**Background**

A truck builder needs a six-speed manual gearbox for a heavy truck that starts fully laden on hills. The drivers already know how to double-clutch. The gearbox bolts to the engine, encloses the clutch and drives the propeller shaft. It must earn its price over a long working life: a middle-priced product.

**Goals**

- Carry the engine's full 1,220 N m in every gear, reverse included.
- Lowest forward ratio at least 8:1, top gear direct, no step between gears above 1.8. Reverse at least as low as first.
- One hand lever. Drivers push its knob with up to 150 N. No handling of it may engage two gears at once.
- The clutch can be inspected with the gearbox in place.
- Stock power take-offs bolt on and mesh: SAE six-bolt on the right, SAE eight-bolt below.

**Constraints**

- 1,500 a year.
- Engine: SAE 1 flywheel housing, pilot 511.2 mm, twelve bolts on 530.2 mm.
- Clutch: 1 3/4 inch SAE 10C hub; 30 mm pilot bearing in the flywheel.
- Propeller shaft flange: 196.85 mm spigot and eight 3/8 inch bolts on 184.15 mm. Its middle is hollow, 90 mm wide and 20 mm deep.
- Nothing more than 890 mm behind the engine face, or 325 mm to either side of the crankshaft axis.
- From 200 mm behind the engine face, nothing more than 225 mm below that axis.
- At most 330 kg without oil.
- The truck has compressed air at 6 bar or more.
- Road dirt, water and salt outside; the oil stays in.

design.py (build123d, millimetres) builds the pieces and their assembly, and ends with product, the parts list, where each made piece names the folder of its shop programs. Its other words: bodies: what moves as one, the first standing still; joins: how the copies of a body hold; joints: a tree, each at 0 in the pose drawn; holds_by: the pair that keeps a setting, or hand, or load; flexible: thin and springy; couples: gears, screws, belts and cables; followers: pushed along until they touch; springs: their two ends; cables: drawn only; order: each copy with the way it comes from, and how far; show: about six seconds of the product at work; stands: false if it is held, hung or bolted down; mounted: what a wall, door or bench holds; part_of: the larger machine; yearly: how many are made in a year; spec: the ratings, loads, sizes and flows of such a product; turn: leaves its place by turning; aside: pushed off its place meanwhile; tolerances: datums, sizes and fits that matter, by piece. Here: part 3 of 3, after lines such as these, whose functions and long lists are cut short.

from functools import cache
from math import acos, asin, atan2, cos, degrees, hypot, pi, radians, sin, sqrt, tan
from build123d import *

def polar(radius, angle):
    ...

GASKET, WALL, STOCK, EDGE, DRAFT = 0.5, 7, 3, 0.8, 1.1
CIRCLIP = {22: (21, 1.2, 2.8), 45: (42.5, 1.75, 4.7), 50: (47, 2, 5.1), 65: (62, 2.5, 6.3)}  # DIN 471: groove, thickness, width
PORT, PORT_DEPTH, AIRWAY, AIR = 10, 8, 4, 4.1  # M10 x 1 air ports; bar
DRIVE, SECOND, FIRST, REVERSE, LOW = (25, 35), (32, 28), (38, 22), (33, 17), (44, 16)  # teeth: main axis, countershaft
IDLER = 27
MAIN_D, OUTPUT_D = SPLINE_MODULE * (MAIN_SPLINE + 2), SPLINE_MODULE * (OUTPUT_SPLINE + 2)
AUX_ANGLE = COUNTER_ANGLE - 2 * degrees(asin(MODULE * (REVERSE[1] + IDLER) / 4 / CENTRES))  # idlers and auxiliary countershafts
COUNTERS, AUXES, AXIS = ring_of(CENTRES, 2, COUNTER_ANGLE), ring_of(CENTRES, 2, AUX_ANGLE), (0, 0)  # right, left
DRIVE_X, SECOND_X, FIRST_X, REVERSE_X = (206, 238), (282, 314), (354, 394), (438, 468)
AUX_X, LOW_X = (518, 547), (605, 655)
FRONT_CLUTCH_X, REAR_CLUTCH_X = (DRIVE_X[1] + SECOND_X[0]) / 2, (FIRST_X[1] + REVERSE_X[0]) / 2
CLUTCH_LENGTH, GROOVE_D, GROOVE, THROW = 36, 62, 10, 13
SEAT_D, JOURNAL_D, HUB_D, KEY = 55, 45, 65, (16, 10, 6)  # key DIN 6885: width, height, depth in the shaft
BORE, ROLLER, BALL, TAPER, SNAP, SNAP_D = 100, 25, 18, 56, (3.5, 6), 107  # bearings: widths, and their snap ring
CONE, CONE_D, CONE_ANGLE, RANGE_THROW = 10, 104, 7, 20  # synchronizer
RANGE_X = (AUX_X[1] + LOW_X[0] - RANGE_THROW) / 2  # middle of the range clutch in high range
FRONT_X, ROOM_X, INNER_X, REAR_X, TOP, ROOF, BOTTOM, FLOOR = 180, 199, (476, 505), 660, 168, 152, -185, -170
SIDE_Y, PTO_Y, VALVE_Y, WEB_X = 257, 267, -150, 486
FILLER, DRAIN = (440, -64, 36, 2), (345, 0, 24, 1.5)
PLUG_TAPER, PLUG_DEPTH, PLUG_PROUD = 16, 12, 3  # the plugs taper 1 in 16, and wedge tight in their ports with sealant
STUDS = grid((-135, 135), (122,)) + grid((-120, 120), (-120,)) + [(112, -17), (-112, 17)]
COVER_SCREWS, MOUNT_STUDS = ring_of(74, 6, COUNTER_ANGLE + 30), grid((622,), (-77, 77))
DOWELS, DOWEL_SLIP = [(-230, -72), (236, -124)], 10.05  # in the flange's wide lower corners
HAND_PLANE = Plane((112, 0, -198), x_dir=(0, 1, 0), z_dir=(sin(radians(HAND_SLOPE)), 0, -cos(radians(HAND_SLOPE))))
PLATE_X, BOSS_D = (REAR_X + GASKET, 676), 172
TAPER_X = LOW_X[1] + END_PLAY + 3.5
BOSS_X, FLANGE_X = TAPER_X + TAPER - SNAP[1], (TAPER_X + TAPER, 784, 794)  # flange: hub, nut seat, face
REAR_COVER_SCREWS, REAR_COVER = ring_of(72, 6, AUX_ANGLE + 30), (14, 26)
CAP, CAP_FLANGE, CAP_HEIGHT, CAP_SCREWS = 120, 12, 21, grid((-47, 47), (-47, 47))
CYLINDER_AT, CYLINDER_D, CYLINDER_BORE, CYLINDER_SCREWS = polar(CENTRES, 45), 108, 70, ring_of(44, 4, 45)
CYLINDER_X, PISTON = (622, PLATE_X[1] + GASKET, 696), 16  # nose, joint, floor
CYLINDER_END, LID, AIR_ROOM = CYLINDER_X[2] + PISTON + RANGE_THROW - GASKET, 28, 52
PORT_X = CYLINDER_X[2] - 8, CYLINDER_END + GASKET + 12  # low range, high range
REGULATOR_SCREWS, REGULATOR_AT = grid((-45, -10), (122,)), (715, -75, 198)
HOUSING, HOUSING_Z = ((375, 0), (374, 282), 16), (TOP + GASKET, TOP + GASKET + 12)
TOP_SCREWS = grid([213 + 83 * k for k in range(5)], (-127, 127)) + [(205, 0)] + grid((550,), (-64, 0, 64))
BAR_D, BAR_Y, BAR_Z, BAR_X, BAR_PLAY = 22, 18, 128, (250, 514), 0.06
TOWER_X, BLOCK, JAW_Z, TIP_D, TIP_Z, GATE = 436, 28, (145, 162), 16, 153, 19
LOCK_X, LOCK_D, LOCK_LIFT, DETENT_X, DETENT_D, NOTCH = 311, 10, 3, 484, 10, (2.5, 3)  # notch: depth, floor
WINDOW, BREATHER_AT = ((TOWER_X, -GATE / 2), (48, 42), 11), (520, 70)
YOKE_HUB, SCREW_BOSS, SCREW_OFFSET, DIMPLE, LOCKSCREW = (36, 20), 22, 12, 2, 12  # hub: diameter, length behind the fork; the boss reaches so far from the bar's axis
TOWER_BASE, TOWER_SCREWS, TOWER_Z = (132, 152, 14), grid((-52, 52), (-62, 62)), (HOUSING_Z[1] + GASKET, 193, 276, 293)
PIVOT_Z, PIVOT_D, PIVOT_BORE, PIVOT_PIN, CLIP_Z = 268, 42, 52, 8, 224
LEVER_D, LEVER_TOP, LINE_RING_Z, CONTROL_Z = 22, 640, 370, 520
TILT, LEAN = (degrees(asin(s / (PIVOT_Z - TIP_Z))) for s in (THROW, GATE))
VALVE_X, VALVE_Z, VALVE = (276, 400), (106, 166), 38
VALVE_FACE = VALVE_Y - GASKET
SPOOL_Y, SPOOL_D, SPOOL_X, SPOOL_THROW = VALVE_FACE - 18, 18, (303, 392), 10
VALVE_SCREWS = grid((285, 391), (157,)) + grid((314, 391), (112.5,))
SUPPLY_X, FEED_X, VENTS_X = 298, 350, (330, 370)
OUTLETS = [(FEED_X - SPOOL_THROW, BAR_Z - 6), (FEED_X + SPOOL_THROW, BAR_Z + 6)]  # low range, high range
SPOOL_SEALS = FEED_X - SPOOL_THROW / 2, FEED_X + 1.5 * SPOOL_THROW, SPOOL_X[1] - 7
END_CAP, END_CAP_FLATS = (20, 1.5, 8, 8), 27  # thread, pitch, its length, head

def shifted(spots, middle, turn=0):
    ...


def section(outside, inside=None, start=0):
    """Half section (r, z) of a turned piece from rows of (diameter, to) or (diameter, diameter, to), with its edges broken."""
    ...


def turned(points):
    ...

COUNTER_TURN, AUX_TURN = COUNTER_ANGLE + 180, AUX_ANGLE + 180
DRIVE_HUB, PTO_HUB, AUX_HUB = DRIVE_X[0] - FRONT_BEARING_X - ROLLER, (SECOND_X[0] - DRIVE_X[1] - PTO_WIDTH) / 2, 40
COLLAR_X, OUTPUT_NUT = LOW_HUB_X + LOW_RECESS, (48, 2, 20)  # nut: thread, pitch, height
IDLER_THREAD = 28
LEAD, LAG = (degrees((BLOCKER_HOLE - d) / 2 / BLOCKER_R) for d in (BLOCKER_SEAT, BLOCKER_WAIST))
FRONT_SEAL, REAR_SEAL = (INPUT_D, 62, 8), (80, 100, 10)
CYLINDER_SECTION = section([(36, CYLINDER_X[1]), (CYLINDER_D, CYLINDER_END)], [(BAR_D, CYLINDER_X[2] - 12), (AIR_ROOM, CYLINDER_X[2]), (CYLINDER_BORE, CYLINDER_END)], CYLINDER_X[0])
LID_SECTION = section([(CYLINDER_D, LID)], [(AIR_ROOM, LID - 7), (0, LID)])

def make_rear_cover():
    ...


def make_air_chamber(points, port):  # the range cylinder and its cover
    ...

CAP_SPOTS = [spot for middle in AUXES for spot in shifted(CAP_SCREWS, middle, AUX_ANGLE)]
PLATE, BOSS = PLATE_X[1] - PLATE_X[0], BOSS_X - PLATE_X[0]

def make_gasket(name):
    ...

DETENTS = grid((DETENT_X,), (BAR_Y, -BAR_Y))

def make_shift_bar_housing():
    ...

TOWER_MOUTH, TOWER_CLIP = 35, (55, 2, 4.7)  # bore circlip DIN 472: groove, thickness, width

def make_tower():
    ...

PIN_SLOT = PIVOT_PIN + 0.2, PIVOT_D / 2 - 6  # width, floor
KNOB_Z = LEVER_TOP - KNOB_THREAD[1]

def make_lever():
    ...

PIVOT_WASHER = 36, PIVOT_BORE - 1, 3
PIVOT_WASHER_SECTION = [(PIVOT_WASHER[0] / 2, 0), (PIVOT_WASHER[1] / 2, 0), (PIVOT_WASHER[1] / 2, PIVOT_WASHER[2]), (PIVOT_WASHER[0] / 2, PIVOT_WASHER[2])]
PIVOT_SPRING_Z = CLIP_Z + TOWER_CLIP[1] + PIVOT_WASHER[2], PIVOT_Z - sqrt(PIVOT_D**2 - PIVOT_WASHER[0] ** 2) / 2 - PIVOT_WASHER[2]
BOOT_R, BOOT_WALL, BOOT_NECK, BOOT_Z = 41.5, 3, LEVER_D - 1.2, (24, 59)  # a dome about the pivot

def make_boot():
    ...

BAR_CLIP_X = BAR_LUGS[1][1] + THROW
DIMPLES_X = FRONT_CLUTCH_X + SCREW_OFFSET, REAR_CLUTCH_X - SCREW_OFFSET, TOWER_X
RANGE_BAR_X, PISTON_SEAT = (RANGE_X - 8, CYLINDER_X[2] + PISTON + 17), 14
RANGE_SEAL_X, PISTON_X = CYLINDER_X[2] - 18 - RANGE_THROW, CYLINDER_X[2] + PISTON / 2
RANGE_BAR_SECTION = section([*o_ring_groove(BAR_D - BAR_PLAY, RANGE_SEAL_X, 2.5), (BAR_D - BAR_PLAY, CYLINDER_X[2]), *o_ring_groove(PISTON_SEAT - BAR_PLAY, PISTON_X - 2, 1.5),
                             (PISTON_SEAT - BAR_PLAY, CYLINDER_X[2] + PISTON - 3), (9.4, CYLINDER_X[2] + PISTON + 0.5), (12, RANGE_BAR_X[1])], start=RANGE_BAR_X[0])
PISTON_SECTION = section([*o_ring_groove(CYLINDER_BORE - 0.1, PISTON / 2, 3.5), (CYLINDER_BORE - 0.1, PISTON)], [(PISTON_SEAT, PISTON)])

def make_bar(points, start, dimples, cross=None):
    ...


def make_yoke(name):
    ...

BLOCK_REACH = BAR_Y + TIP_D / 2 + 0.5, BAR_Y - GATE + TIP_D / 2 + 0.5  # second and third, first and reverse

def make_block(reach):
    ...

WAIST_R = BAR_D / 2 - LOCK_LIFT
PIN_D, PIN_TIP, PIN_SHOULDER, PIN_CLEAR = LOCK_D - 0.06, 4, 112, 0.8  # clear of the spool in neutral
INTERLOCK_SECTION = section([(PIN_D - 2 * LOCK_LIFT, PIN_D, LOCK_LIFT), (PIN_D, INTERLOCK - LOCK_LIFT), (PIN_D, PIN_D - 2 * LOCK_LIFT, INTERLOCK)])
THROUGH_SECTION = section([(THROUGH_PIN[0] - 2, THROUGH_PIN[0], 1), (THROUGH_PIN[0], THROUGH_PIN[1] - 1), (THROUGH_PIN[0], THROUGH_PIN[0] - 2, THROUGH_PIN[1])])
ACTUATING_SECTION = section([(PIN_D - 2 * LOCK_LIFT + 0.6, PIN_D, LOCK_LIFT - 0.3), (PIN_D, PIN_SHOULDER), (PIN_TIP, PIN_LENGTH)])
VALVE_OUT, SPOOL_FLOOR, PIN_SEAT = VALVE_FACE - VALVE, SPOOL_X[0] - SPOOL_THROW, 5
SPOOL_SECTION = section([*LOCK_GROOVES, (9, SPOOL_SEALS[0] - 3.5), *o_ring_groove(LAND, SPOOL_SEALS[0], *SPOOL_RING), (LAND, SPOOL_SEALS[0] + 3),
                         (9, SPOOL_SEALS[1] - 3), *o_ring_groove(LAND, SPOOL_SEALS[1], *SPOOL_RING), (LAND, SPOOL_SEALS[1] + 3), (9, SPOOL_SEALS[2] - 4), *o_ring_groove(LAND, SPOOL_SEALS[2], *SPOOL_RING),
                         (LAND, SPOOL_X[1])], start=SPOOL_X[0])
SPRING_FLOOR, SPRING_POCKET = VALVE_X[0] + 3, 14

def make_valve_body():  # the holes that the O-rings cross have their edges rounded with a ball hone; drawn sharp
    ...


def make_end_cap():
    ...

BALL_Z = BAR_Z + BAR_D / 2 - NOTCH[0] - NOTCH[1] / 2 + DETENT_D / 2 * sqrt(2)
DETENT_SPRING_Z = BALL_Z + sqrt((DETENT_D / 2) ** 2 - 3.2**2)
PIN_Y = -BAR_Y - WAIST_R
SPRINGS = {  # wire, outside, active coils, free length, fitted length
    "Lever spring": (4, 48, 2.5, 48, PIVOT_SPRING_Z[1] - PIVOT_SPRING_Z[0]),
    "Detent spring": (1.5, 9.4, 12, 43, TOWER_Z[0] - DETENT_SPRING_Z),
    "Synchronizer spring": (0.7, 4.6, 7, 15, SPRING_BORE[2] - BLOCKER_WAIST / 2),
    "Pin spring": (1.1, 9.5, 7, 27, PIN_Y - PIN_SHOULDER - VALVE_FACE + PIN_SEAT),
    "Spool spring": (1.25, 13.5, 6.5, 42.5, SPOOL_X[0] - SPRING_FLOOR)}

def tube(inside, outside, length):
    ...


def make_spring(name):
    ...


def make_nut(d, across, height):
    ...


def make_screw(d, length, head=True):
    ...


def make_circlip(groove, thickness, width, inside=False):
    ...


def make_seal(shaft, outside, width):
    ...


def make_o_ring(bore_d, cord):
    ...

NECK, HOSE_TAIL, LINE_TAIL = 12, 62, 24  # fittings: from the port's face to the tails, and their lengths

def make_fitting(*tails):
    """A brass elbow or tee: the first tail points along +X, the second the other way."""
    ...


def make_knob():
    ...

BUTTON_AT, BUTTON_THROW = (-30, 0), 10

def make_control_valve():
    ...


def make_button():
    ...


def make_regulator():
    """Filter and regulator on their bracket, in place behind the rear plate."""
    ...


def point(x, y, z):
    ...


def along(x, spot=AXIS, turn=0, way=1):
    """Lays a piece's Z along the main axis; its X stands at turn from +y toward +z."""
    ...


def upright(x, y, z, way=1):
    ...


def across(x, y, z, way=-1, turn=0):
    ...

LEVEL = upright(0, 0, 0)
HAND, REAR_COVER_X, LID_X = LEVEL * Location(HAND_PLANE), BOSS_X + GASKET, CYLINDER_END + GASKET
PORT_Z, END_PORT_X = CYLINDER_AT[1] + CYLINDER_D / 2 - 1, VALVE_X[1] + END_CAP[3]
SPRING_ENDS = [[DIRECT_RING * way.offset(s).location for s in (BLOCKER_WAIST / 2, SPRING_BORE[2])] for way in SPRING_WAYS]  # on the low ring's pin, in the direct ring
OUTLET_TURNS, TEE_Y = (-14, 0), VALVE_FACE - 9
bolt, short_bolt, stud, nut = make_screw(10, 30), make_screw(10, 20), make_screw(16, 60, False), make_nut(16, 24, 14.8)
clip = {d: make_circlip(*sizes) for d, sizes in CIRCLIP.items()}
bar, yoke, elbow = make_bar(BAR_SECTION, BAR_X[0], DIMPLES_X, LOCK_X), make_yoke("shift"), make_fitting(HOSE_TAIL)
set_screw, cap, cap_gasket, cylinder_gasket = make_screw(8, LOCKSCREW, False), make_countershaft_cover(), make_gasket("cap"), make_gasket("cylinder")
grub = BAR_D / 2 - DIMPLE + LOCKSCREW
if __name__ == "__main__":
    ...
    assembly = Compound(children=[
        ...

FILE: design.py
        along(BOSS_X) * make_gasket("output"),  # Output gasket-1
        along(REAR_COVER_X) * make_rear_cover(),  # Rear bearing cover-1
        along(REAR_COVER_X + REAR_COVER[1] - 2, way=-1) * make_seal(*REAR_SEAL),  # Output seal-1
        *[along(REAR_COVER_X + REAR_COVER[0], spot) * bolt for spot in REAR_COVER_SCREWS],  # Screw, thread lock

        *[along(PLATE_X[1], spot, AUX_ANGLE) * cap_gasket for spot in AUXES],  # Countershaft gasket
        *[along(PLATE_X[1] + GASKET, spot, AUX_ANGLE) * cap for spot in AUXES],  # Countershaft cover
        *[along(PLATE_X[1] + GASKET + CAP_FLANGE, spot) * bolt for spot in CAP_SPOTS],  # Screw, thread lock
        # range shift
        along(CYLINDER_X[0], CYLINDER_AT) * make_air_chamber(CYLINDER_SECTION, PORT_X[0] - CYLINDER_X[0]),  # Range cylinder-1
        along(LID_X, CYLINDER_AT) * make_air_chamber(LID_SECTION, PORT_X[1] - LID_X),  # Cylinder cover-1
        *[along(x, CYLINDER_AT) * cylinder_gasket for x in (PLATE_X[1], CYLINDER_END)],  # Cylinder gasket
        *[along(LID_X + LID, spot) * make_screw(8, 100) for spot in shifted(CYLINDER_SCREWS, CYLINDER_AT)],  # Cylinder screw, thread lock

        along(RANGE_BAR_X[0], CYLINDER_AT, -45) * make_bar(RANGE_BAR_SECTION, RANGE_BAR_X[0], [RANGE_X + SCREW_OFFSET]),  # Range bar-1
        along(RANGE_X, turn=-45) * make_yoke("range"),  # Range yoke-1
        along(CYLINDER_X[2], CYLINDER_AT) * turned(PISTON_SECTION),  # Range piston-1
        along(CYLINDER_X[2] + PISTON, CYLINDER_AT) * make_nut(12, 18, 14.4),  # Piston nut-1
        along(PISTON_X, CYLINDER_AT) * make_o_ring(63, 3.5),  # Piston O-ring-1
        along(PISTON_X - 2, CYLINDER_AT) * make_o_ring(11, 1.5),  # Inner O-ring-1
        along(RANGE_SEAL_X, CYLINDER_AT) * make_o_ring(17.5, 2.5),  # Bar O-ring-1
        *[upright(x, CYLINDER_AT[0], PORT_Z) * Rot(Z=-90) * elbow for x in PORT_X],  # Hose elbow
        LEVEL * make_regulator(),  # Filter regulator-1
        *[along(PLATE_X[1] + 4, spot) * short_bolt for spot in REGULATOR_SCREWS],  # Short screw, thread lock
        # shift bar housing
        upright(0, 0, TOP) * make_gasket("top"),  # Top gasket-1
        LEVEL * make_shift_bar_housing(),  # Shift bar housing-1
        *[upright(*spot, HOUSING_Z[1]) * make_screw(10, 25) for spot in TOP_SCREWS],  # Top screw, thread lock
        upright(*BREATHER_AT, HOUSING_Z[1] - 9) * turned(section([(10, 9), (13, 15), (18, 24)])),  # Breather-1
        *[along(BAR_X[0], (side * BAR_Y, BAR_Z), 90 - 90 * side) * bar for side in (1, -1)],  # Shift bar
        *[along(BAR_CLIP_X, (side * BAR_Y, BAR_Z)) * clip[BAR_D] for side in (1, -1)],  # Bar circlip
        along(FRONT_CLUTCH_X) * yoke,  # Shift yoke-1
        along(REAR_CLUTCH_X, turn=180, way=-1) * yoke,  # Shift yoke-2
        along(TOWER_X, (BAR_Y, BAR_Z)) * make_block(BLOCK_REACH[0]),  # Second and third block-1
        along(TOWER_X, (-BAR_Y, BAR_Z), 180, -1) * make_block(BLOCK_REACH[1]),  # First and reverse block-1
        *[across(x, side * (BAR_Y + grub), BAR_Z, side) * set_screw for side, spots in ((1, DIMPLES_X[::2]), (-1, DIMPLES_X[1:])) for x in spots],  # Lockscrew, thread lock
        along(RANGE_X + SCREW_OFFSET, CYLINDER_AT, -45) * Pos(grub, 0, 0) * Rot(Y=90) * set_screw,  # Lockscrew, thread lock-5
        *[upright(*spot, BALL_Z) * Solid.make_sphere(DETENT_D / 2, angle1=-90) for spot in DETENTS],  # Detent ball
        *[upright(*spot, DETENT_SPRING_Z) * make_spring("Detent spring") for spot in DETENTS],  # Detent spring
        across(LOCK_X, BAR_Y - WAIST_R, BAR_Z) * turned(INTERLOCK_SECTION),  # Interlock pin-1
        across(LOCK_X, PIN_Y, BAR_Z, 1) * turned(THROUGH_SECTION),  # Through pin-1
        across(LOCK_X, PIN_Y, BAR_Z) * turned(ACTUATING_SECTION),  # Actuating pin-1
        across(LOCK_X, PIN_Y - PIN_SHOULDER, BAR_Z) * make_spring("Pin spring"),  # Pin spring-1
        # tower and lever
        upright(TOWER_X, 0, HOUSING_Z[1]) * make_gasket("tower"),  # Tower gasket-1
        upright(TOWER_X, 0, 0) * make_tower(),  # Tower-1
        *[upright(*spot, TOWER_Z[1]) * bolt for spot in shifted(TOWER_SCREWS, (TOWER_X, 0))],  # Screw, thread lock
        upright(TOWER_X, 0, 0) * make_lever(),  # Lever-1
        across(TOWER_X, PIN_SLOT[1] + 2, PIVOT_Z, 1) * tube(0, PIVOT_PIN, 20),  # Pivot pin-1
        *[upright(TOWER_X, 0, z) * turned(PIVOT_WASHER_SECTION) for z in (PIVOT_SPRING_Z[0] - PIVOT_WASHER[2], PIVOT_SPRING_Z[1])],  # Pivot washer
        upright(TOWER_X, 0, PIVOT_SPRING_Z[0]) * make_spring("Lever spring"),  # Lever spring-1
        upright(TOWER_X, 0, CLIP_Z) * make_circlip(*TOWER_CLIP, inside=True),  # Tower circlip-1
        upright(TOWER_X, 0, PIVOT_Z) * make_boot(),  # Boot-1
        upright(TOWER_X, 0, LINE_RING_Z) * make_o_ring(21, 1.5),  # Line ring-1
        upright(TOWER_X, 0, CONTROL_Z) * make_control_valve(),  # Control valve-1
        upright(TOWER_X + BUTTON_AT[0], 0, CONTROL_Z + 20 + BUTTON_THROW) * make_button(),  # Range button-1
        upright(TOWER_X, 0, KNOB_Z) * make_knob(),  # Knob-1
        # air valve
        across(0, VALVE_Y, 0) * make_gasket("valve"),  # Valve gasket-1
        LEVEL * make_valve_body(),  # Air valve body-1
        *[across(x, VALVE_OUT, z) * make_screw(6, 50) for x, z in VALVE_SCREWS],  # Valve screw, thread lock
        along(SPOOL_X[0], (SPOOL_Y, BAR_Z)) * turned(SPOOL_SECTION),  # Spool-1
        *[along(x, (SPOOL_Y, BAR_Z)) * make_o_ring(14, 2) for x in SPOOL_SEALS],  # Spool O-ring
        along(SPRING_FLOOR, (SPOOL_Y, BAR_Z)) * make_spring("Spool spring"),  # Spool spring-1
        along(SPOOL_X[1], (SPOOL_Y, BAR_Z)) * make_end_cap(),  # End cap-1
        *[across(x, VALVE_OUT, z, turn=turn) * elbow for (x, z), turn in zip(OUTLETS, OUTLET_TURNS)],  # Hose elbow
        upright(SUPPLY_X, TEE_Y, VALVE_Z[0], -1) * make_fitting(HOSE_TAIL, LINE_TAIL),  # Supply tee-1
        along(END_PORT_X, (SPOOL_Y, BAR_Z), 90) * make_fitting(LINE_TAIL),  # Line elbow-1
    ])


# ---------------------------------------------------------------- product
def copies(name, *numbers):
    return [f"{name}-{n}" for n in numbers]


def span(name, first, last):
    return copies(name, *range(first, last + 1))


def made(material, finish, *names, **words):
    return {name: {"folder": name.lower().replace(" ", "_").replace("-", "_"), "material": material, "finish": finish, **words} for name in names}


def bought(what, *names, finish="blackened steel", **words):
    return {name: {"bought": what, "finish": finish, **words} for name in names}


def thread(male, d, pitch, start, end):
    return {"male": male, "d": d, "pitch": pitch, "from": list(start), "to": list(end)}


def taper_thread(d, pitch):
    return {**thread(True, d, pitch, (0, 0, 0), (0, 0, -PLUG_DEPTH)), "taper": f"1:{PLUG_TAPER}"}


def hinge(name, spot=AXIS, x=DRIVE_X[0], on="frame", **words):
    return {"name": name, "type": "hinge", "on": on, "moves": name, "at": point(x, *spot), "axis": [1, 0, 0], **words}


def slide(name, at, axis, travel, on="frame", **words):
    return {"name": name, "type": "slide", "on": on, "moves": name, "at": point(*at), "axis": axis, "range": travel, **words}


def mesh(follows, drive, teeth, other, *between):
    return {"follows": follows, "drive": drive, "ratio": -other / teeth, "between": list(between)}


def put(way, *names, travel=120):
    return {"put": [copy for name in names for copy in ([name] if isinstance(name, str) else name)], "from": list(way), "travel": travel}


def lower(name, *path):
    """In through the opening in the top of the case."""
    return {"put": [name], "path": [*map(list, path), [0, 0, 380]]}


def set_back(n, distance, fitted=4):
    """Countershaft n, still without its bearings, slid to the rear with the gears that it has."""
    return {copy: [distance, 0, 0] for copy in (f"Countershaft-{n}", f"Long key-{n}", *STACKS[n][:fitted])}


def press_gear(n, k):
    """Gear k is lowered in ahead of countershaft n, and pressed on over its nose."""
    step = lower(STACKS[n][k], (ROOM_X + 1 - STACK_X[k], 0, 0), (0, -COUNTERS[n - 1][0], -COUNTERS[n - 1][1]), (40, 0, 0))
    return {**step, "aside": set_back(n, GEAR_ROOM if k else FIRST_ROOM, k) | set_back(3 - n, GEAR_ROOM, k + n - 1)}


def group(name, *steps):
    return {"group": name, "steps": list(steps)}


def first(*names):
    return {"put": list(names)}


def bearing(number, way):
    return put(way, f"Roller bearing inner-{number}", f"Roller bearing outer-{number}")


def run(d, finish, *stations):
    return {"d": d, "finish": finish, "through": [[row[2] if len(row) > 2 else "frame", point(*row[0]), list(row[1])] for row in stations]}


IRON, GEAR_STEEL, GREY, STEEL = "cast iron", "case-hardening steel 16MnCr5", "#a9abab paint", "blackened steel"
FRONT, REAR, ABOVE, BELOW, LEFT, RIGHT = (-1, 0, 0), (1, 0, 0), (0, 0, 1), (0, 0, -1), (0, -1, 0), (0, 1, 0)
PORT_THREAD = [thread(True, PORT, 1, (0, 0, 0), (0, 0, -7))]
SIDES = (1, "right", "Right"), (2, "left", "Left")
STACKS = {n: [f"Countershaft first gear-{n}", f"Countershaft second gear-{n}", f"{Side} take-off gear-1", f"Countershaft drive gear-{n}"] for n, _, Side in SIDES}  # as they are pressed on
STACK_X = SECOND_X[1], SECOND_X[0], DRIVE_X[1], DRIVE_X[0] - DRIVE_HUB
FIRST_ROOM, GEAR_ROOM, IDLER_ROOM = 120, 80, 35  # a countershaft is set back so far to let in its first gear, the other gears, and its idler
TAIL_Y, TAIL_Z = VALVE_OUT - NECK, PORT_Z + NECK
LOW_TAIL = shifted([polar(HOSE_TAIL, OUTLET_TURNS[0])], OUTLETS[0])[0]
SHEATH = TOWER_X - 47, -44, TOWER_Z[1] + 6
MAIN_RUN = 380 * (DRIVE[1] * LOW[0]) / (DRIVE[1] * LOW[0] - DRIVE[0] * LOW[1])
FIRST_RUN = MAIN_RUN * DRIVE[1] * FIRST[0] / (DRIVE[0] * FIRST[1])

product = {
    "name": "Twin countershaft truck transmission, six speeds",
    "yearly": 1500,
    "part_of": "truck",
    "stands": False,
    "mounted": ["Clutch housing-1"],
    "pieces": {
        **made(IRON, GREY, "Case", threads=[thread(False, 16, 2, (FRONT_X, *spot), (ROOM_X, *spot)) for spot in STUDS] + [thread(False, 16, 2, (*spot, TOP), (*spot, TOP - 26)) for spot in MOUNT_STUDS]),
        **made(IRON, GREY, "Rear plate", "Shift bar housing", "Tower", "Rear bearing cover", "Countershaft cover", "Range cylinder", "Cylinder cover"),
        **made(IRON, "#3c3c3c paint", "Front bearing cover"),
        **made("aluminium A356", "#c8c9c9 paint", "Clutch housing"),
        **made("mild steel S235", GREY, "Hand hole cover", "Bottom cover", "Side cover"),
        **made("mild steel S235", "steel", "Bearing retainer", "Pivot washer"),
        **made(GEAR_STEEL, STEEL, "Input shaft"),
        **made(GEAR_STEEL, "steel", "Drive gear", "Second gear", "First gear", "Reverse gear", "Auxiliary drive gear", "Low gear", "Sliding clutch", "Countershaft",
               "Countershaft drive gear", "Right take-off gear", "Left take-off gear", "Countershaft second gear", "Countershaft first gear", "Reverse idler", "Thrust washer", "Cup washer",
               "Auxiliary countershaft", "Auxiliary countershaft gear", "Range clutch", "Blocker pin", "Shift bar", "Second and third block", "First and reverse block", "Interlock pin", "Through pin", "Actuating pin"),
        **made(GEAR_STEEL, "steel", "Idler shaft", threads=[thread(True, 16, 2, (0, 0, 0), (0, 0, IDLER_THREAD))]),
        **made("alloy steel 42CrMo4", "steel", "Mainshaft", "Output shaft", "Output flange"),
        **made("alloy steel 42CrMo4", "zinc steel", "Lever"),
        **made("steel C45", "steel", "Shift yoke", "Range yoke", "Range bar"),
        **made("brass CW617N", "brass", "Synchronizer ring"),
        **made("aluminium 6061-T6", "aluminium", "Range piston"),
        **made("brass C360", "brass", "Spool"),
        **made("aluminium 6061-T6", "#242424 paint", "Air valve body"),
        **made("aluminium 6061-T6", "#242424 paint", "End cap", threads=[thread(True, *END_CAP[:2], (0, 0, 0), (0, 0, END_CAP[2] - 2.5))]),
        **made("rubber CR", "black rubber", "Boot"),
        **made("card", "grey card", *[f"{name} gasket" for name in ("Front", "Rear", "Top", "Tower", "Bottom", "Side", "Countershaft", "Output", "Cylinder", "Valve")]),
        **made("spring steel", "steel", *SPRINGS),
        # The thread lock also seals the holes that go through; plugs, breather, fittings, end cap, output nut and knob take it too.
        **bought("ISO4017 M10x30", "Screw, thread lock"), **bought("ISO4017 M10x25", "Top screw, thread lock"), **bought("ISO4017 M10x20", "Short screw, thread lock"), **bought("ISO4017 M10x35", "Front cover screw, thread lock"),
        **bought("ISO4017 M12x40", "Clutch housing screw, thread lock"), **bought("ISO4017 M12x100", "Long screw, thread lock"), **bought("ISO4017 M8x16", "Hand hole screw, thread lock"),
        **bought("ISO4017 M8x100", "Cylinder screw, thread lock"), **bought("ISO4017 M6x50", "Valve screw, thread lock", finish="zinc steel"), **bought("ISO4026 M8x12", "Lockscrew, thread lock"),
        **bought("ROD M16x60", "Stud, thread lock"), **bought("ISO4032 M16", "Nut"), **bought("ISO7040 M16", "Idler lock nut"), **bought("ISO7040 M12", "Piston nut"),
        **bought("all-metal lock nut M48 x 2, low", "Output lock nut", material="steel", threads=[thread(False, *OUTPUT_NUT[:2], (0, 0, 0), (0, 0, OUTPUT_NUT[2]))]),
        **bought("ISO2338 10x28", "Dowel"), **bought("ISO2338 8x20", "Pivot pin"), **bought("BALL 10", "Detent ball"), **bought("MAGNET 25x5", "Magnet"),
        **bought("parallel key DIN6885 A 16 x 10 x 180", "Long key", material="steel C45"), **bought("parallel key DIN6885 A 16 x 10 x 70", "Short key", material="steel C45"),
        **bought("support washer DIN 988 S 50 x 62 x 3, hardened, in selective thicknesses 2.9 to 3.3", "Gear washer", material="spring steel"),
        **bought("support washer DIN 988 S 65 x 85 x 3.5, hardened", "Low gear washer", material="spring steel"),
        **bought("ISO7089 M16", "Nut washer", finish="zinc flake"), **bought("washer ISO 7092, 13 x 20 x 2, 300 HV", "Screw washer", finish="zinc flake", material="steel"),
        **bought("thick washer DIN 7349, 17 x 40 x 6", "Idler washer", material="steel"),
        **{name: {"bought": f"shaft circlip DIN 471 {d} x {CIRCLIP[d][1]}, groove {CIRCLIP[d][0]}", "material": "spring steel", "finish": STEEL, "flexible": True}
           for name, d in (("Bar circlip", BAR_D), ("Journal circlip", JOURNAL_D), ("Mainshaft circlip", MAIN_D), ("Hub circlip", HUB_D))},
        **bought("bore circlip DIN 472 52 x 2, groove 55 x 2.15", "Tower circlip", material="spring steel", flexible=True),
        **bought("cylindrical roller bearing NUP309 NR, 45 x 100 x 25", "Roller bearing inner", "Roller bearing outer", finish="steel", material="bearing steel 100Cr6"),
        **bought("ball bearing 6013 NR, 65 x 100 x 18", "Ball bearing inner", "Ball bearing outer", finish="steel", material="bearing steel 100Cr6"),
        **bought("matched taper roller bearing pair 32013 back to back with spacers, oil holes and snap ring, 65 x 100 x 56", "Taper bearing cones", "Taper bearing cups", finish="steel", material="bearing steel 100Cr6"),
        **bought("needle roller bearing with drawn cup, 25 x 32 x 20", "Quill needles", "Quill cup", finish="steel", material="bearing steel 100Cr6"),
        **bought("needle roller bearing with drawn cup, 40 x 47 x 20", "Idler needles", "Idler cup", finish="steel", material="bearing steel 100Cr6"),
        **bought("rotary shaft seal 45 x 62 x 8, type A, fkm", "Input seal", finish="black rubber", material="rubber FKM"),
        **bought("rotary shaft seal 80 x 100 x 10, type A, fkm", "Output seal", finish="black rubber", material="rubber FKM"),
        **{name: {"bought": f"ORING {size}", "material": "rubber NBR"}
           for name, size in (("Piston O-ring", "63x3.5"), ("Inner O-ring", "11x1.5"), ("Bar O-ring", "17.5x2.5"), ("Spool O-ring", "14x2"), ("Line ring", "21x1.5"))},
        **bought("taper screw plug M36 x 2, square head", "Filler plug", finish="#77797a paint", material="steel", threads=[taper_thread(*FILLER[2:])]),
        **bought("taper screw plug M24 x 1.5, square head", "Drain plug", material="steel", threads=[taper_thread(*DRAIN[2:])]),
        **bought("gearbox breather M10", "Breather", finish="zinc steel", material="steel", threads=[thread(True, 10, 1.5, (0, 0, 0), (0, 0, 9))]),
        **bought("swivel hose elbow M10 x 1, hose 6 mm", "Hose elbow", finish="nickel", material="brass", threads=PORT_THREAD),

        **bought("swivel tee M10 x 1, hose 6 mm and tube 3.2 mm", "Supply tee", finish="nickel", material="brass", threads=PORT_THREAD),
        **bought("swivel tube elbow M10 x 1, tube 3.2 mm", "Line elbow", material="brass", threads=PORT_THREAD),
        **bought("air filter and regulator, 4.1 bar, on its bracket", "Filter regulator", finish="zinc steel", material="aluminium", grams=650),
        **bought("push-pull 3/2 air valve with detents and lever clamp", "Control valve", "Range button", finish="black plastic", material="aluminium"),
        **bought("ball knob DIN 319 C50, M12, black", "Knob", finish="black plastic", material="phenolic plastic", threads=[thread(False, 12, 1.75, (0, 0, 0), (0, 0, 21))]),
    },
    # Washers, circlips and needles can creep round, and the synchronizer's rings float a little endwise; each is listed with what carries it
    "bodies": {
        "frame": ["Case-1"],
        "input": ["Input shaft-1", "Drive gear-1", "Ball bearing inner-1", "Hub circlip-1", "Mainshaft circlip-9", "Quill cup-1"],
        **{f"{side} countershaft": [f"{name}-{n}" for name in ("Countershaft", "Long key", "Countershaft drive gear", "Countershaft second gear", "Countershaft first gear")]
           + [f"{Side} take-off gear-1", *copies("Roller bearing inner", n, n + 2), *copies("Journal circlip", n, n + 2)] for n, side, Side in SIDES},
        **{f"{side} idler": [f"Reverse idler-{n}", f"Idler cup-{n}"] for n, side, _ in SIDES},
        **{f"{side} auxiliary": [f"Auxiliary countershaft-{n}", f"Short key-{n}", f"Auxiliary countershaft gear-{n}", *copies("Roller bearing inner", n + 4, n + 6), f"Journal circlip-{n + 4}"]
           for n, side, _ in SIDES},
        "second": ["Second gear-1"], "first": ["First gear-1"], "reverse": ["Reverse gear-1"], "low": ["Low gear-1"],
        "mainshaft": ["Mainshaft-1", "Quill needles-1", "Auxiliary drive gear-1", "Ball bearing inner-2", "Hub circlip-2", *span("Gear washer", 1, 6), *span("Mainshaft circlip", 1, 8)],
        "front clutch": ["Sliding clutch-1"], "rear clutch": ["Sliding clutch-2"], "range clutch": ["Range clutch-1"],
        "output": ["Output shaft-1", "Low gear washer-1", "Taper bearing cones-1", "Output flange-1", "Output lock nut-1"],
        "direct ring": ["Synchronizer ring-1", *span("Blocker pin", 4, 6)], "low ring": ["Synchronizer ring-2", *span("Blocker pin", 1, 3)],
        "range": ["Range bar-1", "Range yoke-1", "Lockscrew, thread lock-5", "Range piston-1", "Piston nut-1", "Piston O-ring-1", "Inner O-ring-1", "Bar O-ring-1"],
        "front bar": ["Shift bar-1", "Bar circlip-1", "Shift yoke-1", "Second and third block-1", *span("Lockscrew, thread lock", 1, 2)],
        "rear bar": ["Shift bar-2", "Bar circlip-2", "Shift yoke-2", "First and reverse block-1", *span("Lockscrew, thread lock", 3, 4)],
        "front detent": ["Detent ball-1"], "rear detent": ["Detent ball-2"],
        "interlock": ["Interlock pin-1"], "through pin": ["Through pin-1"], "actuating pin": ["Actuating pin-1"],
        "lever": ["Lever-1", "Boot-1", "Line ring-1", "Control valve-1", "Knob-1"], "button": ["Range button-1"],
        "spool": ["Spool-1", *span("Spool O-ring", 1, 3)],
    },
    "joins": [
        *[[name, "Case-1", "glue"] for name in span("Magnet", 1, 3)], *[[name, "Case-1", "press"] for name in span("Dowel", 1, 2)],
        *[[f"{gear}-{n}", f"Countershaft-{n}", "press"] for n in (1, 2) for gear in ("Countershaft drive gear", "Countershaft second gear", "Countershaft first gear")],
        *[[f"{Side} take-off gear-1", f"Countershaft-{n}", "press"] for n, _, Side in SIDES],
        *[[f"Auxiliary countershaft gear-{n}", f"Auxiliary countershaft-{n}", "press"] for n in (1, 2)],
        *[[f"Roller bearing inner-{n + k}", f"{shaft}-{n}", "press"] for n in (1, 2) for k, shaft in zip((0, 2, 4, 6), ["Countershaft"] * 2 + ["Auxiliary countershaft"] * 2)],
        ["Ball bearing inner-1", "Drive gear-1", "press"], ["Ball bearing inner-2", "Auxiliary drive gear-1", "press"], ["Taper bearing cones-1", "Output shaft-1", "press"],
        *[[name, "Mainshaft-1", "snap"] for name in span("Mainshaft circlip", 1, 8)], ["Mainshaft circlip-9", "Input shaft-1", "snap"], ["Piston O-ring-1", "Range piston-1", "snap"],
        ["Quill cup-1", "Input shaft-1", "press"], *[[f"Idler cup-{n}", f"Reverse idler-{n}", "press"] for n in (1, 2)],
        *[[name, "Synchronizer ring-2", "press"] for name in span("Blocker pin", 1, 3)], *[[name, "Synchronizer ring-1", "press"] for name in span("Blocker pin", 4, 6)],
        ["Input seal-1", "Front bearing cover-1", "press"], ["Output seal-1", "Rear bearing cover-1", "press"], ["Pivot pin-1", "Tower-1", "press"],
        ["Boot-1", "Lever-1", "press"], ["Line ring-1", "Lever-1", "press"], ["Control valve-1", "Lever-1", "clamp"],  # boot and ring are stretched on, the ring over the air lines too
    ],
    "joints": [
        hinge("input"), hinge("second", x=SECOND_X[1]), hinge("first", x=FIRST_X[0]), hinge("reverse", x=REVERSE_X[1]), hinge("low", x=LOW_X[1]), hinge("mainshaft", x=INNER_X[1]),
        *[hinge(f"{side} {shaft}", spots[n - 1], x) for n, side, _ in SIDES for shaft, spots, x in (("countershaft", COUNTERS, DRIVE_X[0]), ("idler", AUXES, sum(REVERSE_X) / 2), ("auxiliary", AUXES, AUX_X[0]))],
        hinge("output", x=TAPER_X, on="mainshaft", after={"range": RANGE_THROW / 2}),  # it runs in the rear plate, and turns against the mainshaft only out of high range
        slide("front clutch", (FRONT_CLUTCH_X, 0, 0), REAR, [-THROW, THROW], "mainshaft"), slide("rear clutch", (REAR_CLUTCH_X, 0, 0), REAR, [-THROW, THROW], "mainshaft"),
        slide("range clutch", (RANGE_X, 0, 0), REAR, [0, RANGE_THROW], "output"),
        *[hinge(name, x=x, on="output", range=[0, LAG - LEAD]) for name, x in (("direct ring", AUX_X[1] + CONE / 2), ("low ring", LOW_X[0] - CONE / 2))],
        slide("range", (PISTON_X, *CYLINDER_AT), REAR, [0, RANGE_THROW], holds_by="load"),
        slide("front bar", (TOWER_X, BAR_Y, BAR_Z), REAR, [-THROW, THROW], holds_by=["Detent ball-1", "Shift bar-1"], after={"lever.lean": LEAN}),  # moved alone, it needs the lever out of its block
        slide("rear bar", (TOWER_X, -BAR_Y, BAR_Z), REAR, [-THROW, THROW], holds_by=["Detent ball-2", "Shift bar-2"]),
        slide("front detent", (*DETENTS[0], BALL_Z), ABOVE, [0, 2]), slide("rear detent", (*DETENTS[1], BALL_Z), ABOVE, [0, 2]),
        slide("interlock", (LOCK_X, 0, BAR_Z), LEFT, [0, LOCK_LIFT]), slide("through pin", (LOCK_X, -BAR_Y, BAR_Z), LEFT, [0, LOCK_LIFT], "rear bar"),
        slide("actuating pin", (LOCK_X, PIN_Y, BAR_Z), LEFT, [0, LOCK_LIFT]),
        {"name": "lever", "type": "ball", "on": "frame", "moves": "lever", "at": point(TOWER_X, 0, PIVOT_Z), "axis": [0, 0, 1],
         "range": {"tilt": [-TILT, TILT], "lean": [0, LEAN], "turn": [-0.5, 0.5]}, "holds_by": ["Pivot washer-2", "Lever-1"]},  # fore and aft, the picked bar's detent and stops hold it too
        slide("button", (TOWER_X + BUTTON_AT[0], 0, CONTROL_Z), BELOW, [0, BUTTON_THROW], "lever", holds_by=["Range button-1", "Control valve-1"]),
        slide("spool", (FEED_X, SPOOL_Y, BAR_Z), FRONT, [0, SPOOL_THROW], holds_by="load"),
    ],
    # Second, first, reverse and low gear mesh on the left side too; each is listed once
    "couples": [
        *[mesh(f"{side} countershaft", "input", DRIVE[1], DRIVE[0], f"Countershaft drive gear-{n}", "Drive gear-1") for n, side, _ in SIDES],
        *[mesh(f"{side} idler", f"{side} countershaft", IDLER, REVERSE[1], f"Reverse idler-{n}", f"Countershaft-{n}") for n, side, _ in SIDES],
        *[mesh(f"{side} auxiliary", "mainshaft", DRIVE[1], DRIVE[0], f"Auxiliary countershaft gear-{n}", "Auxiliary drive gear-1") for n, side, _ in SIDES],
        mesh("second", "right countershaft", *SECOND, "Second gear-1", "Countershaft second gear-1"), mesh("first", "right countershaft", *FIRST, "First gear-1", "Countershaft first gear-1"),
        mesh("reverse", "right idler", REVERSE[0], IDLER, "Reverse gear-1", "Reverse idler-1"), mesh("low", "right auxiliary", *LOW, "Low gear-1", "Auxiliary countershaft-1"),
        *[{"follows": f"{side} clutch", "drive": f"{side} bar", "ratio": 1, "between": [f"Sliding clutch-{n}", f"Shift yoke-{n}"]} for n, side in ((1, "front"), (2, "rear"))],
        {"follows": "range clutch", "drive": "range", "ratio": 1, "between": ["Range clutch-1", "Range yoke-1"]},
    ],
    "followers": [
        {"joint": "front detent", "between": ["Detent ball-1", "Shift bar-1"], "toward": -1}, {"joint": "rear detent", "between": ["Detent ball-2", "Shift bar-2"], "toward": -1},
        # The interlock and through pins have no springs: the pin spring returns them, one through the next
        {"joint": "interlock", "between": ["Interlock pin-1", "Shift bar-1"], "toward": -1}, {"joint": "through pin", "between": ["Through pin-1", "Interlock pin-1"], "toward": -1},
        {"joint": "actuating pin", "between": ["Actuating pin-1", "Shift bar-2", "Through pin-1"], "toward": -1},
        {"joint": "direct ring", "between": ["Blocker pin-4", "Range clutch-1"], "toward": 1}, {"joint": "low ring", "between": ["Blocker pin-1", "Range clutch-1"], "toward": -1},
    ],
    "springs": [
        *[{"copy": f"Detent spring-{n}", "from": [body, point(*spot, DETENT_SPRING_Z)], "to": ["frame", point(*spot, TOWER_Z[0])]} for n, body, spot in zip((1, 2), ("front detent", "rear detent"), DETENTS)],
        {"copy": "Pin spring-1", "from": ["actuating pin", point(LOCK_X, PIN_Y - PIN_SHOULDER, BAR_Z)], "to": ["frame", point(LOCK_X, VALVE_FACE - PIN_SEAT, BAR_Z)]},
        {"copy": "Spool spring-1", "from": ["frame", point(SPRING_FLOOR, SPOOL_Y, BAR_Z)], "to": ["spool", point(SPOOL_X[0], SPOOL_Y, BAR_Z)]},
        *[{"copy": f"Synchronizer spring-{n}", "from": ["low ring", list(pin.position)], "to": ["direct ring", list(floor.position)]} for n, (pin, floor) in enumerate(SPRING_ENDS, 1)],
    ],
    "cables": [
        run(14, "black rubber", ((SUPPLY_X + HOSE_TAIL, TEE_Y, VALVE_Z[0] - NECK), REAR), ((428, -228, 104), (1, -0.45, 0.3)), ((550, -254, 120), (1, -0.1, 0.1)), ((612, -256, 150), (0.4, 0.1, 1)),
            ((628, -214, 179), (0.3, 1, 0.1)), ((676, -140, 190), (0.6, 0.8, 0.1)), ((REGULATOR_AT[0] - 14, REGULATOR_AT[1] - 20, REGULATOR_AT[2]), RIGHT)),
        run(14, "black rubber", ((LOW_TAIL[0], TAIL_Y, LOW_TAIL[1]), (1, -0.1, -0.1)), ((436, -217, 118), (1, -0.5, 0.1)), ((590, -251, 108), (1, -0.1, 0)), ((646, -256, 132), (0.4, 0, 1)), ((660, -222, 176), (0.2, 1, 0.1)),
            ((692, -120, 172), (0.1, 1, 0)), ((PORT_X[0] + 2, -20, TAIL_Z + 6), RIGHT), ((PORT_X[0], CYLINDER_AT[0] - HOSE_TAIL, TAIL_Z), RIGHT)),
        run(14, "black rubber", ((OUTLETS[1][0] + HOSE_TAIL, TAIL_Y, OUTLETS[1][1]), REAR), ((500, -226, 128), (1, -0.4, -0.1)), ((590, -246, 122), (1, -0.15, 0.1)), ((632, -254, 150), (0.4, 0.1, 1)),
            ((646, -214, 177), (0.3, 1, 0.1)), ((735, -130, 166), (0.6, 1, 0)), ((PORT_X[1] + 6, -30, TAIL_Z + 12), RIGHT), ((PORT_X[1], CYLINDER_AT[0] - HOSE_TAIL, TAIL_Z), RIGHT)),
        run(3.2, "white plastic", ((SUPPLY_X - LINE_TAIL, TEE_Y, VALVE_Z[0] - NECK), FRONT), ((260, -168, 122), (0.1, -0.1, 1)), ((284, -160, 184), (0.6, 0.3, 0.7)), (SHEATH, (0.7, 0.7, 0.1))),
        run(3.2, "black plastic", ((END_PORT_X + NECK, SPOOL_Y, BAR_Z + LINE_TAIL), ABOVE), ((424, -140, 194), (-0.1, 0.8, 0.5)), (SHEATH, (-0.5, 0.8, 0))),
        run(8, "black rubber", (SHEATH, (0.3, 0.3, 1)), ((TOWER_X - 34, -30, TOWER_Z[2]), (0.05, 0.05, 1)), ((TOWER_X - 14, -9, PIVOT_Z + BOOT_Z[1] + 10), ABOVE, "lever"),
            ((TOWER_X - 15, -3, CONTROL_Z - 70), ABOVE, "lever"), ((TOWER_X + BUTTON_AT[0], 0, CONTROL_Z), ABOVE, "lever")),
    ],
    # Each countershaft stands on an anvil through the open rear of the case, and a sleeve through the front bore presses its gears on one by one: a pressed-up shaft is too long to tilt in
    # The mainshaft's circlips are spread and walked to their grooves as it goes in
    "order": [
        first("Case-1"), put(ABOVE, span("Magnet", 1, 3), travel=360), put(FRONT, span("Stud, thread lock", 1, 6)), put(ABOVE, span("Stud, thread lock", 7, 8)), put(ABOVE, span("Nut", 7, 8)), put(REAR, span("Dowel", 1, 2)),
        *[step for n, side, _ in SIDES for step in (
            group(f"{side} shaft", first(f"Countershaft-{n}"), put((0, *polar(1, COUNTER_TURN)), f"Long key-{n}")), put(REAR, f"@{side} shaft", travel=520))],
        *[press_gear(n, k) for k in range(4) for n in (1, 2)],
        {**lower("Drive gear-1", (33, 0, 0), (0, -20, 110), (27, 0, 0)), "aside": set_back(1, GEAR_ROOM) | set_back(2, GEAR_ROOM)},
        put(FRONT, "Ball bearing inner-1", "Ball bearing outer-1"), put(FRONT, "Hub circlip-1"),
        group("input", first("Input shaft-1"), put(REAR, "Quill cup-1", "Quill needles-1")), put(FRONT, "@input"), lower("Mainshaft circlip-9", (30, 0, 0)),
        put(REAR, span("Thrust washer", 1, 2), travel=250),
        *[step for n in (1, 2) for step in (
            group(f"idler {n}", first(f"Reverse idler-{n}"), put(REAR, f"Idler cup-{n}", f"Idler needles-{n}")),
            {**lower(f"@idler {n}", (0, -AUXES[n - 1][0], 0)), "aside": set_back(n, IDLER_ROOM)}, put(REAR, f"Cup washer-{n}", travel=250), put(REAR, f"Idler shaft-{n}", travel=300),
            *[lower(f"{name}-{n}", (-34, 0, 0), (0, -AUXES[n - 1][0], 0)) for name in ("Idler washer", "Idler lock nut")],
            bearing(n, FRONT), {**bearing(n + 2, REAR), "travel": 200}, put(FRONT, f"Journal circlip-{n}"), put(REAR, f"Journal circlip-{n + 2}", travel=200))],
        *[step for k, (gear, shift) in enumerate((("Second gear", 33.5), ("First gear", 41), ("Reverse gear", -38))) for step in (
            group(gear, first(f"{gear}-1"), put(FRONT, f"Gear washer-{2 * k + 1}"), put(REAR, f"Gear washer-{2 * k + 2}"), put(FRONT, f"Mainshaft circlip-{2 * k + 1}"),
                  put(REAR, f"Mainshaft circlip-{2 * k + 2}")), lower(f"@{gear}", (shift, 0, 0)))],
        put(ABOVE, span("Sliding clutch", 1, 2), travel=300), put(REAR, "Mainshaft-1", travel=480), put(REAR, "Mainshaft circlip-7", travel=200),
        group("auxiliary drive", first("Auxiliary drive gear-1"), put(FRONT, "Bearing retainer-1"), put(FRONT, "Ball bearing inner-2", "Ball bearing outer-2"), put(FRONT, "Hub circlip-2")),
        put(REAR, "@auxiliary drive", travel=200), put(REAR, span("Short screw, thread lock", 15, 20), travel=200), put(REAR, "Mainshaft circlip-8", travel=200),
        group("auxiliary", first("Output shaft-1"), put(REAR, "Low gear-1", travel=230), put(REAR, "Low gear washer-1", travel=200), put(REAR, "Rear plate-1", travel=200),
              put(REAR, "Taper bearing cones-1", "Taper bearing cups-1", travel=200), put(REAR, "Output gasket-1"),
              group("rear cover", first("Rear bearing cover-1"), put(REAR, "Output seal-1")), put(REAR, "@rear cover"), put(REAR, span("Screw, thread lock", 12, 17)),
              group("low ring", first("Synchronizer ring-2"), put(FRONT, span("Blocker pin", 1, 3))), put(FRONT, "@low ring"), put(FRONT, "Range clutch-1"),
              group("direct ring", first("Synchronizer ring-1"), put(REAR, span("Blocker pin", 4, 6)),
                    *[put(pin.position - floor.position, f"Synchronizer spring-{n}", travel=45) for n, (pin, floor) in enumerate(SPRING_ENDS, 1)]),
              put(FRONT, "@direct ring"), put((0, 1, 1), "Range yoke-1", travel=260),
              *[step for n in (1, 2) for step in (
                  group(f"auxiliary shaft {n}", first(f"Auxiliary countershaft-{n}"), put((0, *polar(1, AUX_TURN)), f"Short key-{n}"), put(FRONT, f"Auxiliary countershaft gear-{n}"), bearing(n + 4, FRONT)),
                  put(FRONT, f"@auxiliary shaft {n}", travel=220), bearing(n + 6, REAR))],
              put(REAR, span("Journal circlip", 5, 6)), put(REAR, span("Countershaft gasket", 1, 2), travel=30), put(REAR, span("Countershaft cover", 1, 2), travel=30), put(REAR, span("Screw, thread lock", 18, 25), travel=50),
              put(REAR, "Cylinder gasket-1"), put(REAR, "Range cylinder-1", travel=200),
              group("piston", first("Range bar-1"), put(FRONT, "Bar O-ring-1"), put(REAR, "Inner O-ring-1"), put(REAR, "Range piston-1"), put(REAR, "Piston O-ring-1"), put(REAR, "Piston nut-1")),
              put(REAR, "@piston", travel=260), put((0, 1, -1), "Lockscrew, thread lock-5", travel=30), put(REAR, "Cylinder gasket-2"), put(REAR, "Cylinder cover-1"), put(REAR, span("Cylinder screw, thread lock", 1, 4))),
        put(REAR, "Rear gasket-1"), put(REAR, "@auxiliary", travel=220), put(REAR, span("Screw, thread lock", 1, 11)), put(REAR, "Output flange-1"), put(REAR, "Output lock nut-1"),
        put(FRONT, "Front gasket-1", travel=300), group("front cover", first("Front bearing cover-1"), put(REAR, "Input seal-1")), put(FRONT, "@front cover", travel=300), put(FRONT, span("Front cover screw, thread lock", 1, 6)),
        put(FRONT, "Clutch housing-1", travel=300), put(FRONT, span("Nut washer", 1, 6), span("Screw washer", 1, 4), travel=220),
        put(FRONT, span("Nut", 1, 6), span("Clutch housing screw, thread lock", 1, 2), span("Long screw, thread lock", 1, 2), travel=220),
        put(HAND_PLANE.z_dir, "Hand hole cover-1", travel=20), put(HAND_PLANE.z_dir, span("Hand hole screw, thread lock", 1, 2), travel=30),
        group("housing", first("Shift bar housing-1"), put(BELOW, "Shift yoke-1", "Second and third block-1", travel=200), put(REAR, "Shift bar-1", travel=330), put(RIGHT, span("Lockscrew, thread lock", 1, 2)),
              put(LEFT, "Interlock pin-1"), put(LEFT, "Shift yoke-2", "First and reverse block-1", travel=200),
              group("rear bar", first("Shift bar-2"), put(LEFT, "Through pin-1")), put(REAR, "@rear bar", travel=330), put(LEFT, span("Lockscrew, thread lock", 3, 4)), put(REAR, span("Bar circlip", 1, 2))),
        put(ABOVE, "Top gasket-1"), put(ABOVE, "@housing", travel=260), put(ABOVE, span("Top screw, thread lock", 1, 14), "Breather-1", span("Detent ball", 1, 2)), put(ABOVE, span("Detent spring", 1, 2), "Tower gasket-1"),
        group("tower", first("Tower-1"), put(BELOW, "Lever-1", travel=480), put(RIGHT, "Pivot pin-1"), put(BELOW, "Pivot washer-2"), put(BELOW, "Lever spring-1"), put(BELOW, "Pivot washer-1"),
              put(BELOW, "Tower circlip-1"), put(ABOVE, "Boot-1", travel=380), put(ABOVE, "Line ring-1", travel=300), put(ABOVE, "Control valve-1", "Range button-1", travel=150), put(ABOVE, "Knob-1")),
        put(ABOVE, "@tower"), put(ABOVE, span("Screw, thread lock", 26, 29), travel=45),
        group("air valve", first("Air valve body-1"), put(REAR, "Spool spring-1", travel=140), group("spool", first("Spool-1"), put(REAR, span("Spool O-ring", 1, 3))), put(REAR, "@spool"),
              put(REAR, "End cap-1"), put(REAR, "Line elbow-1"), put(BELOW, "Supply tee-1")),
        put(LEFT, "Actuating pin-1", travel=160), put(LEFT, "Pin spring-1", "Valve gasket-1"), put(LEFT, "@air valve"), put(LEFT, span("Valve screw, thread lock", 1, 4)),
        put(LEFT, span("Hose elbow", 3, 4)), put(ABOVE, span("Hose elbow", 1, 2)), put(REAR, "Filter regulator-1", travel=25), put(REAR, span("Short screw, thread lock", 21, 22), travel=30),
        put(BELOW, "Bottom gasket-1", "Drain plug-1"), put(BELOW, "Bottom cover-1"), put(BELOW, span("Short screw, thread lock", 1, 8)),
        put(RIGHT, "Side gasket-1"), put(RIGHT, "Side cover-1"), put(RIGHT, span("Short screw, thread lock", 9, 14)), put(LEFT, "Filler plug-1"),
    ],
    "show": [
        {"move": {"button": BUTTON_THROW, "spool": SPOOL_THROW, "range": RANGE_THROW, "lever.lean": LEAN}, "seconds": 0.6}, {"move": {"lever.tilt": TILT, "rear bar": -THROW}, "seconds": 0.4},
        {"move": {"input": FIRST_RUN, "mainshaft": MAIN_RUN, "output": -380}, "seconds": 2, "steady": True},
        {"move": {"lever.tilt": 0, "rear bar": 0}, "seconds": 0.3}, {"move": {"button": 0, "spool": 0, "range": 0, "lever.lean": 0, "input": MAIN_RUN + 740}, "seconds": 0.6},
        {"move": {"lever.tilt": TILT, "front bar": -THROW}, "seconds": 0.4},
        {"move": {"input": MAIN_RUN + 1460, "mainshaft": MAIN_RUN + 720}, "seconds": 1.7, "steady": True},
    ],
    "tolerances": {
        "Case": {"general": "ISO 2768-mK", "datums": [[REAR_X, 0, 160], [WEB_X, BORE / 2, 0]],
                 "features": [{"at": [REAR_X - 8, *spot], "size": "H7", "position": 0.05} for spot in DOWELS]},
        "Rear plate": {"general": "ISO 2768-mK", "datums": [[0, 160, 0], [BORE / 2, 0, PLATE]],
                       "features": [{"at": [*spot, 8], "size": "H7", "position": 0.05} for spot in DOWELS]},
    },

    "spec": {
        "size": [907, 552, None], "grams": 256000, "mates": [["Clutch housing-1", "PCD 530.2"], ["Output flange-1", "PCD 184.15"]],
        "loads": [{"joint": "input", "newton_metres": 1220}, {"in": "Range cylinder-1", "bar": AIR}, {"on": "Knob-1", "newtons": 150, "way": list(REAR)}],
        "work": [{"drive": "range", "by": "fluid", "out": "range clutch", "travel": RANGE_THROW, "newtons": 1000, "rated": AIR / 10 * pi * (CYLINDER_BORE**2 - BAR_D**2) / 4}],
        "flows": [{"of": "air", "bar": AIR, "in": point(SUPPLY_X, TEE_Y, VALVE_Z[0] + 4), "out": point(x, VALVE_OUT + 4, z), "open": {"spool": opens}, "shut": {"spool": SPOOL_THROW - opens}, "bore": 3}
                  for (x, z), opens in zip(OUTLETS, (SPOOL_THROW, 0))],
    },
}
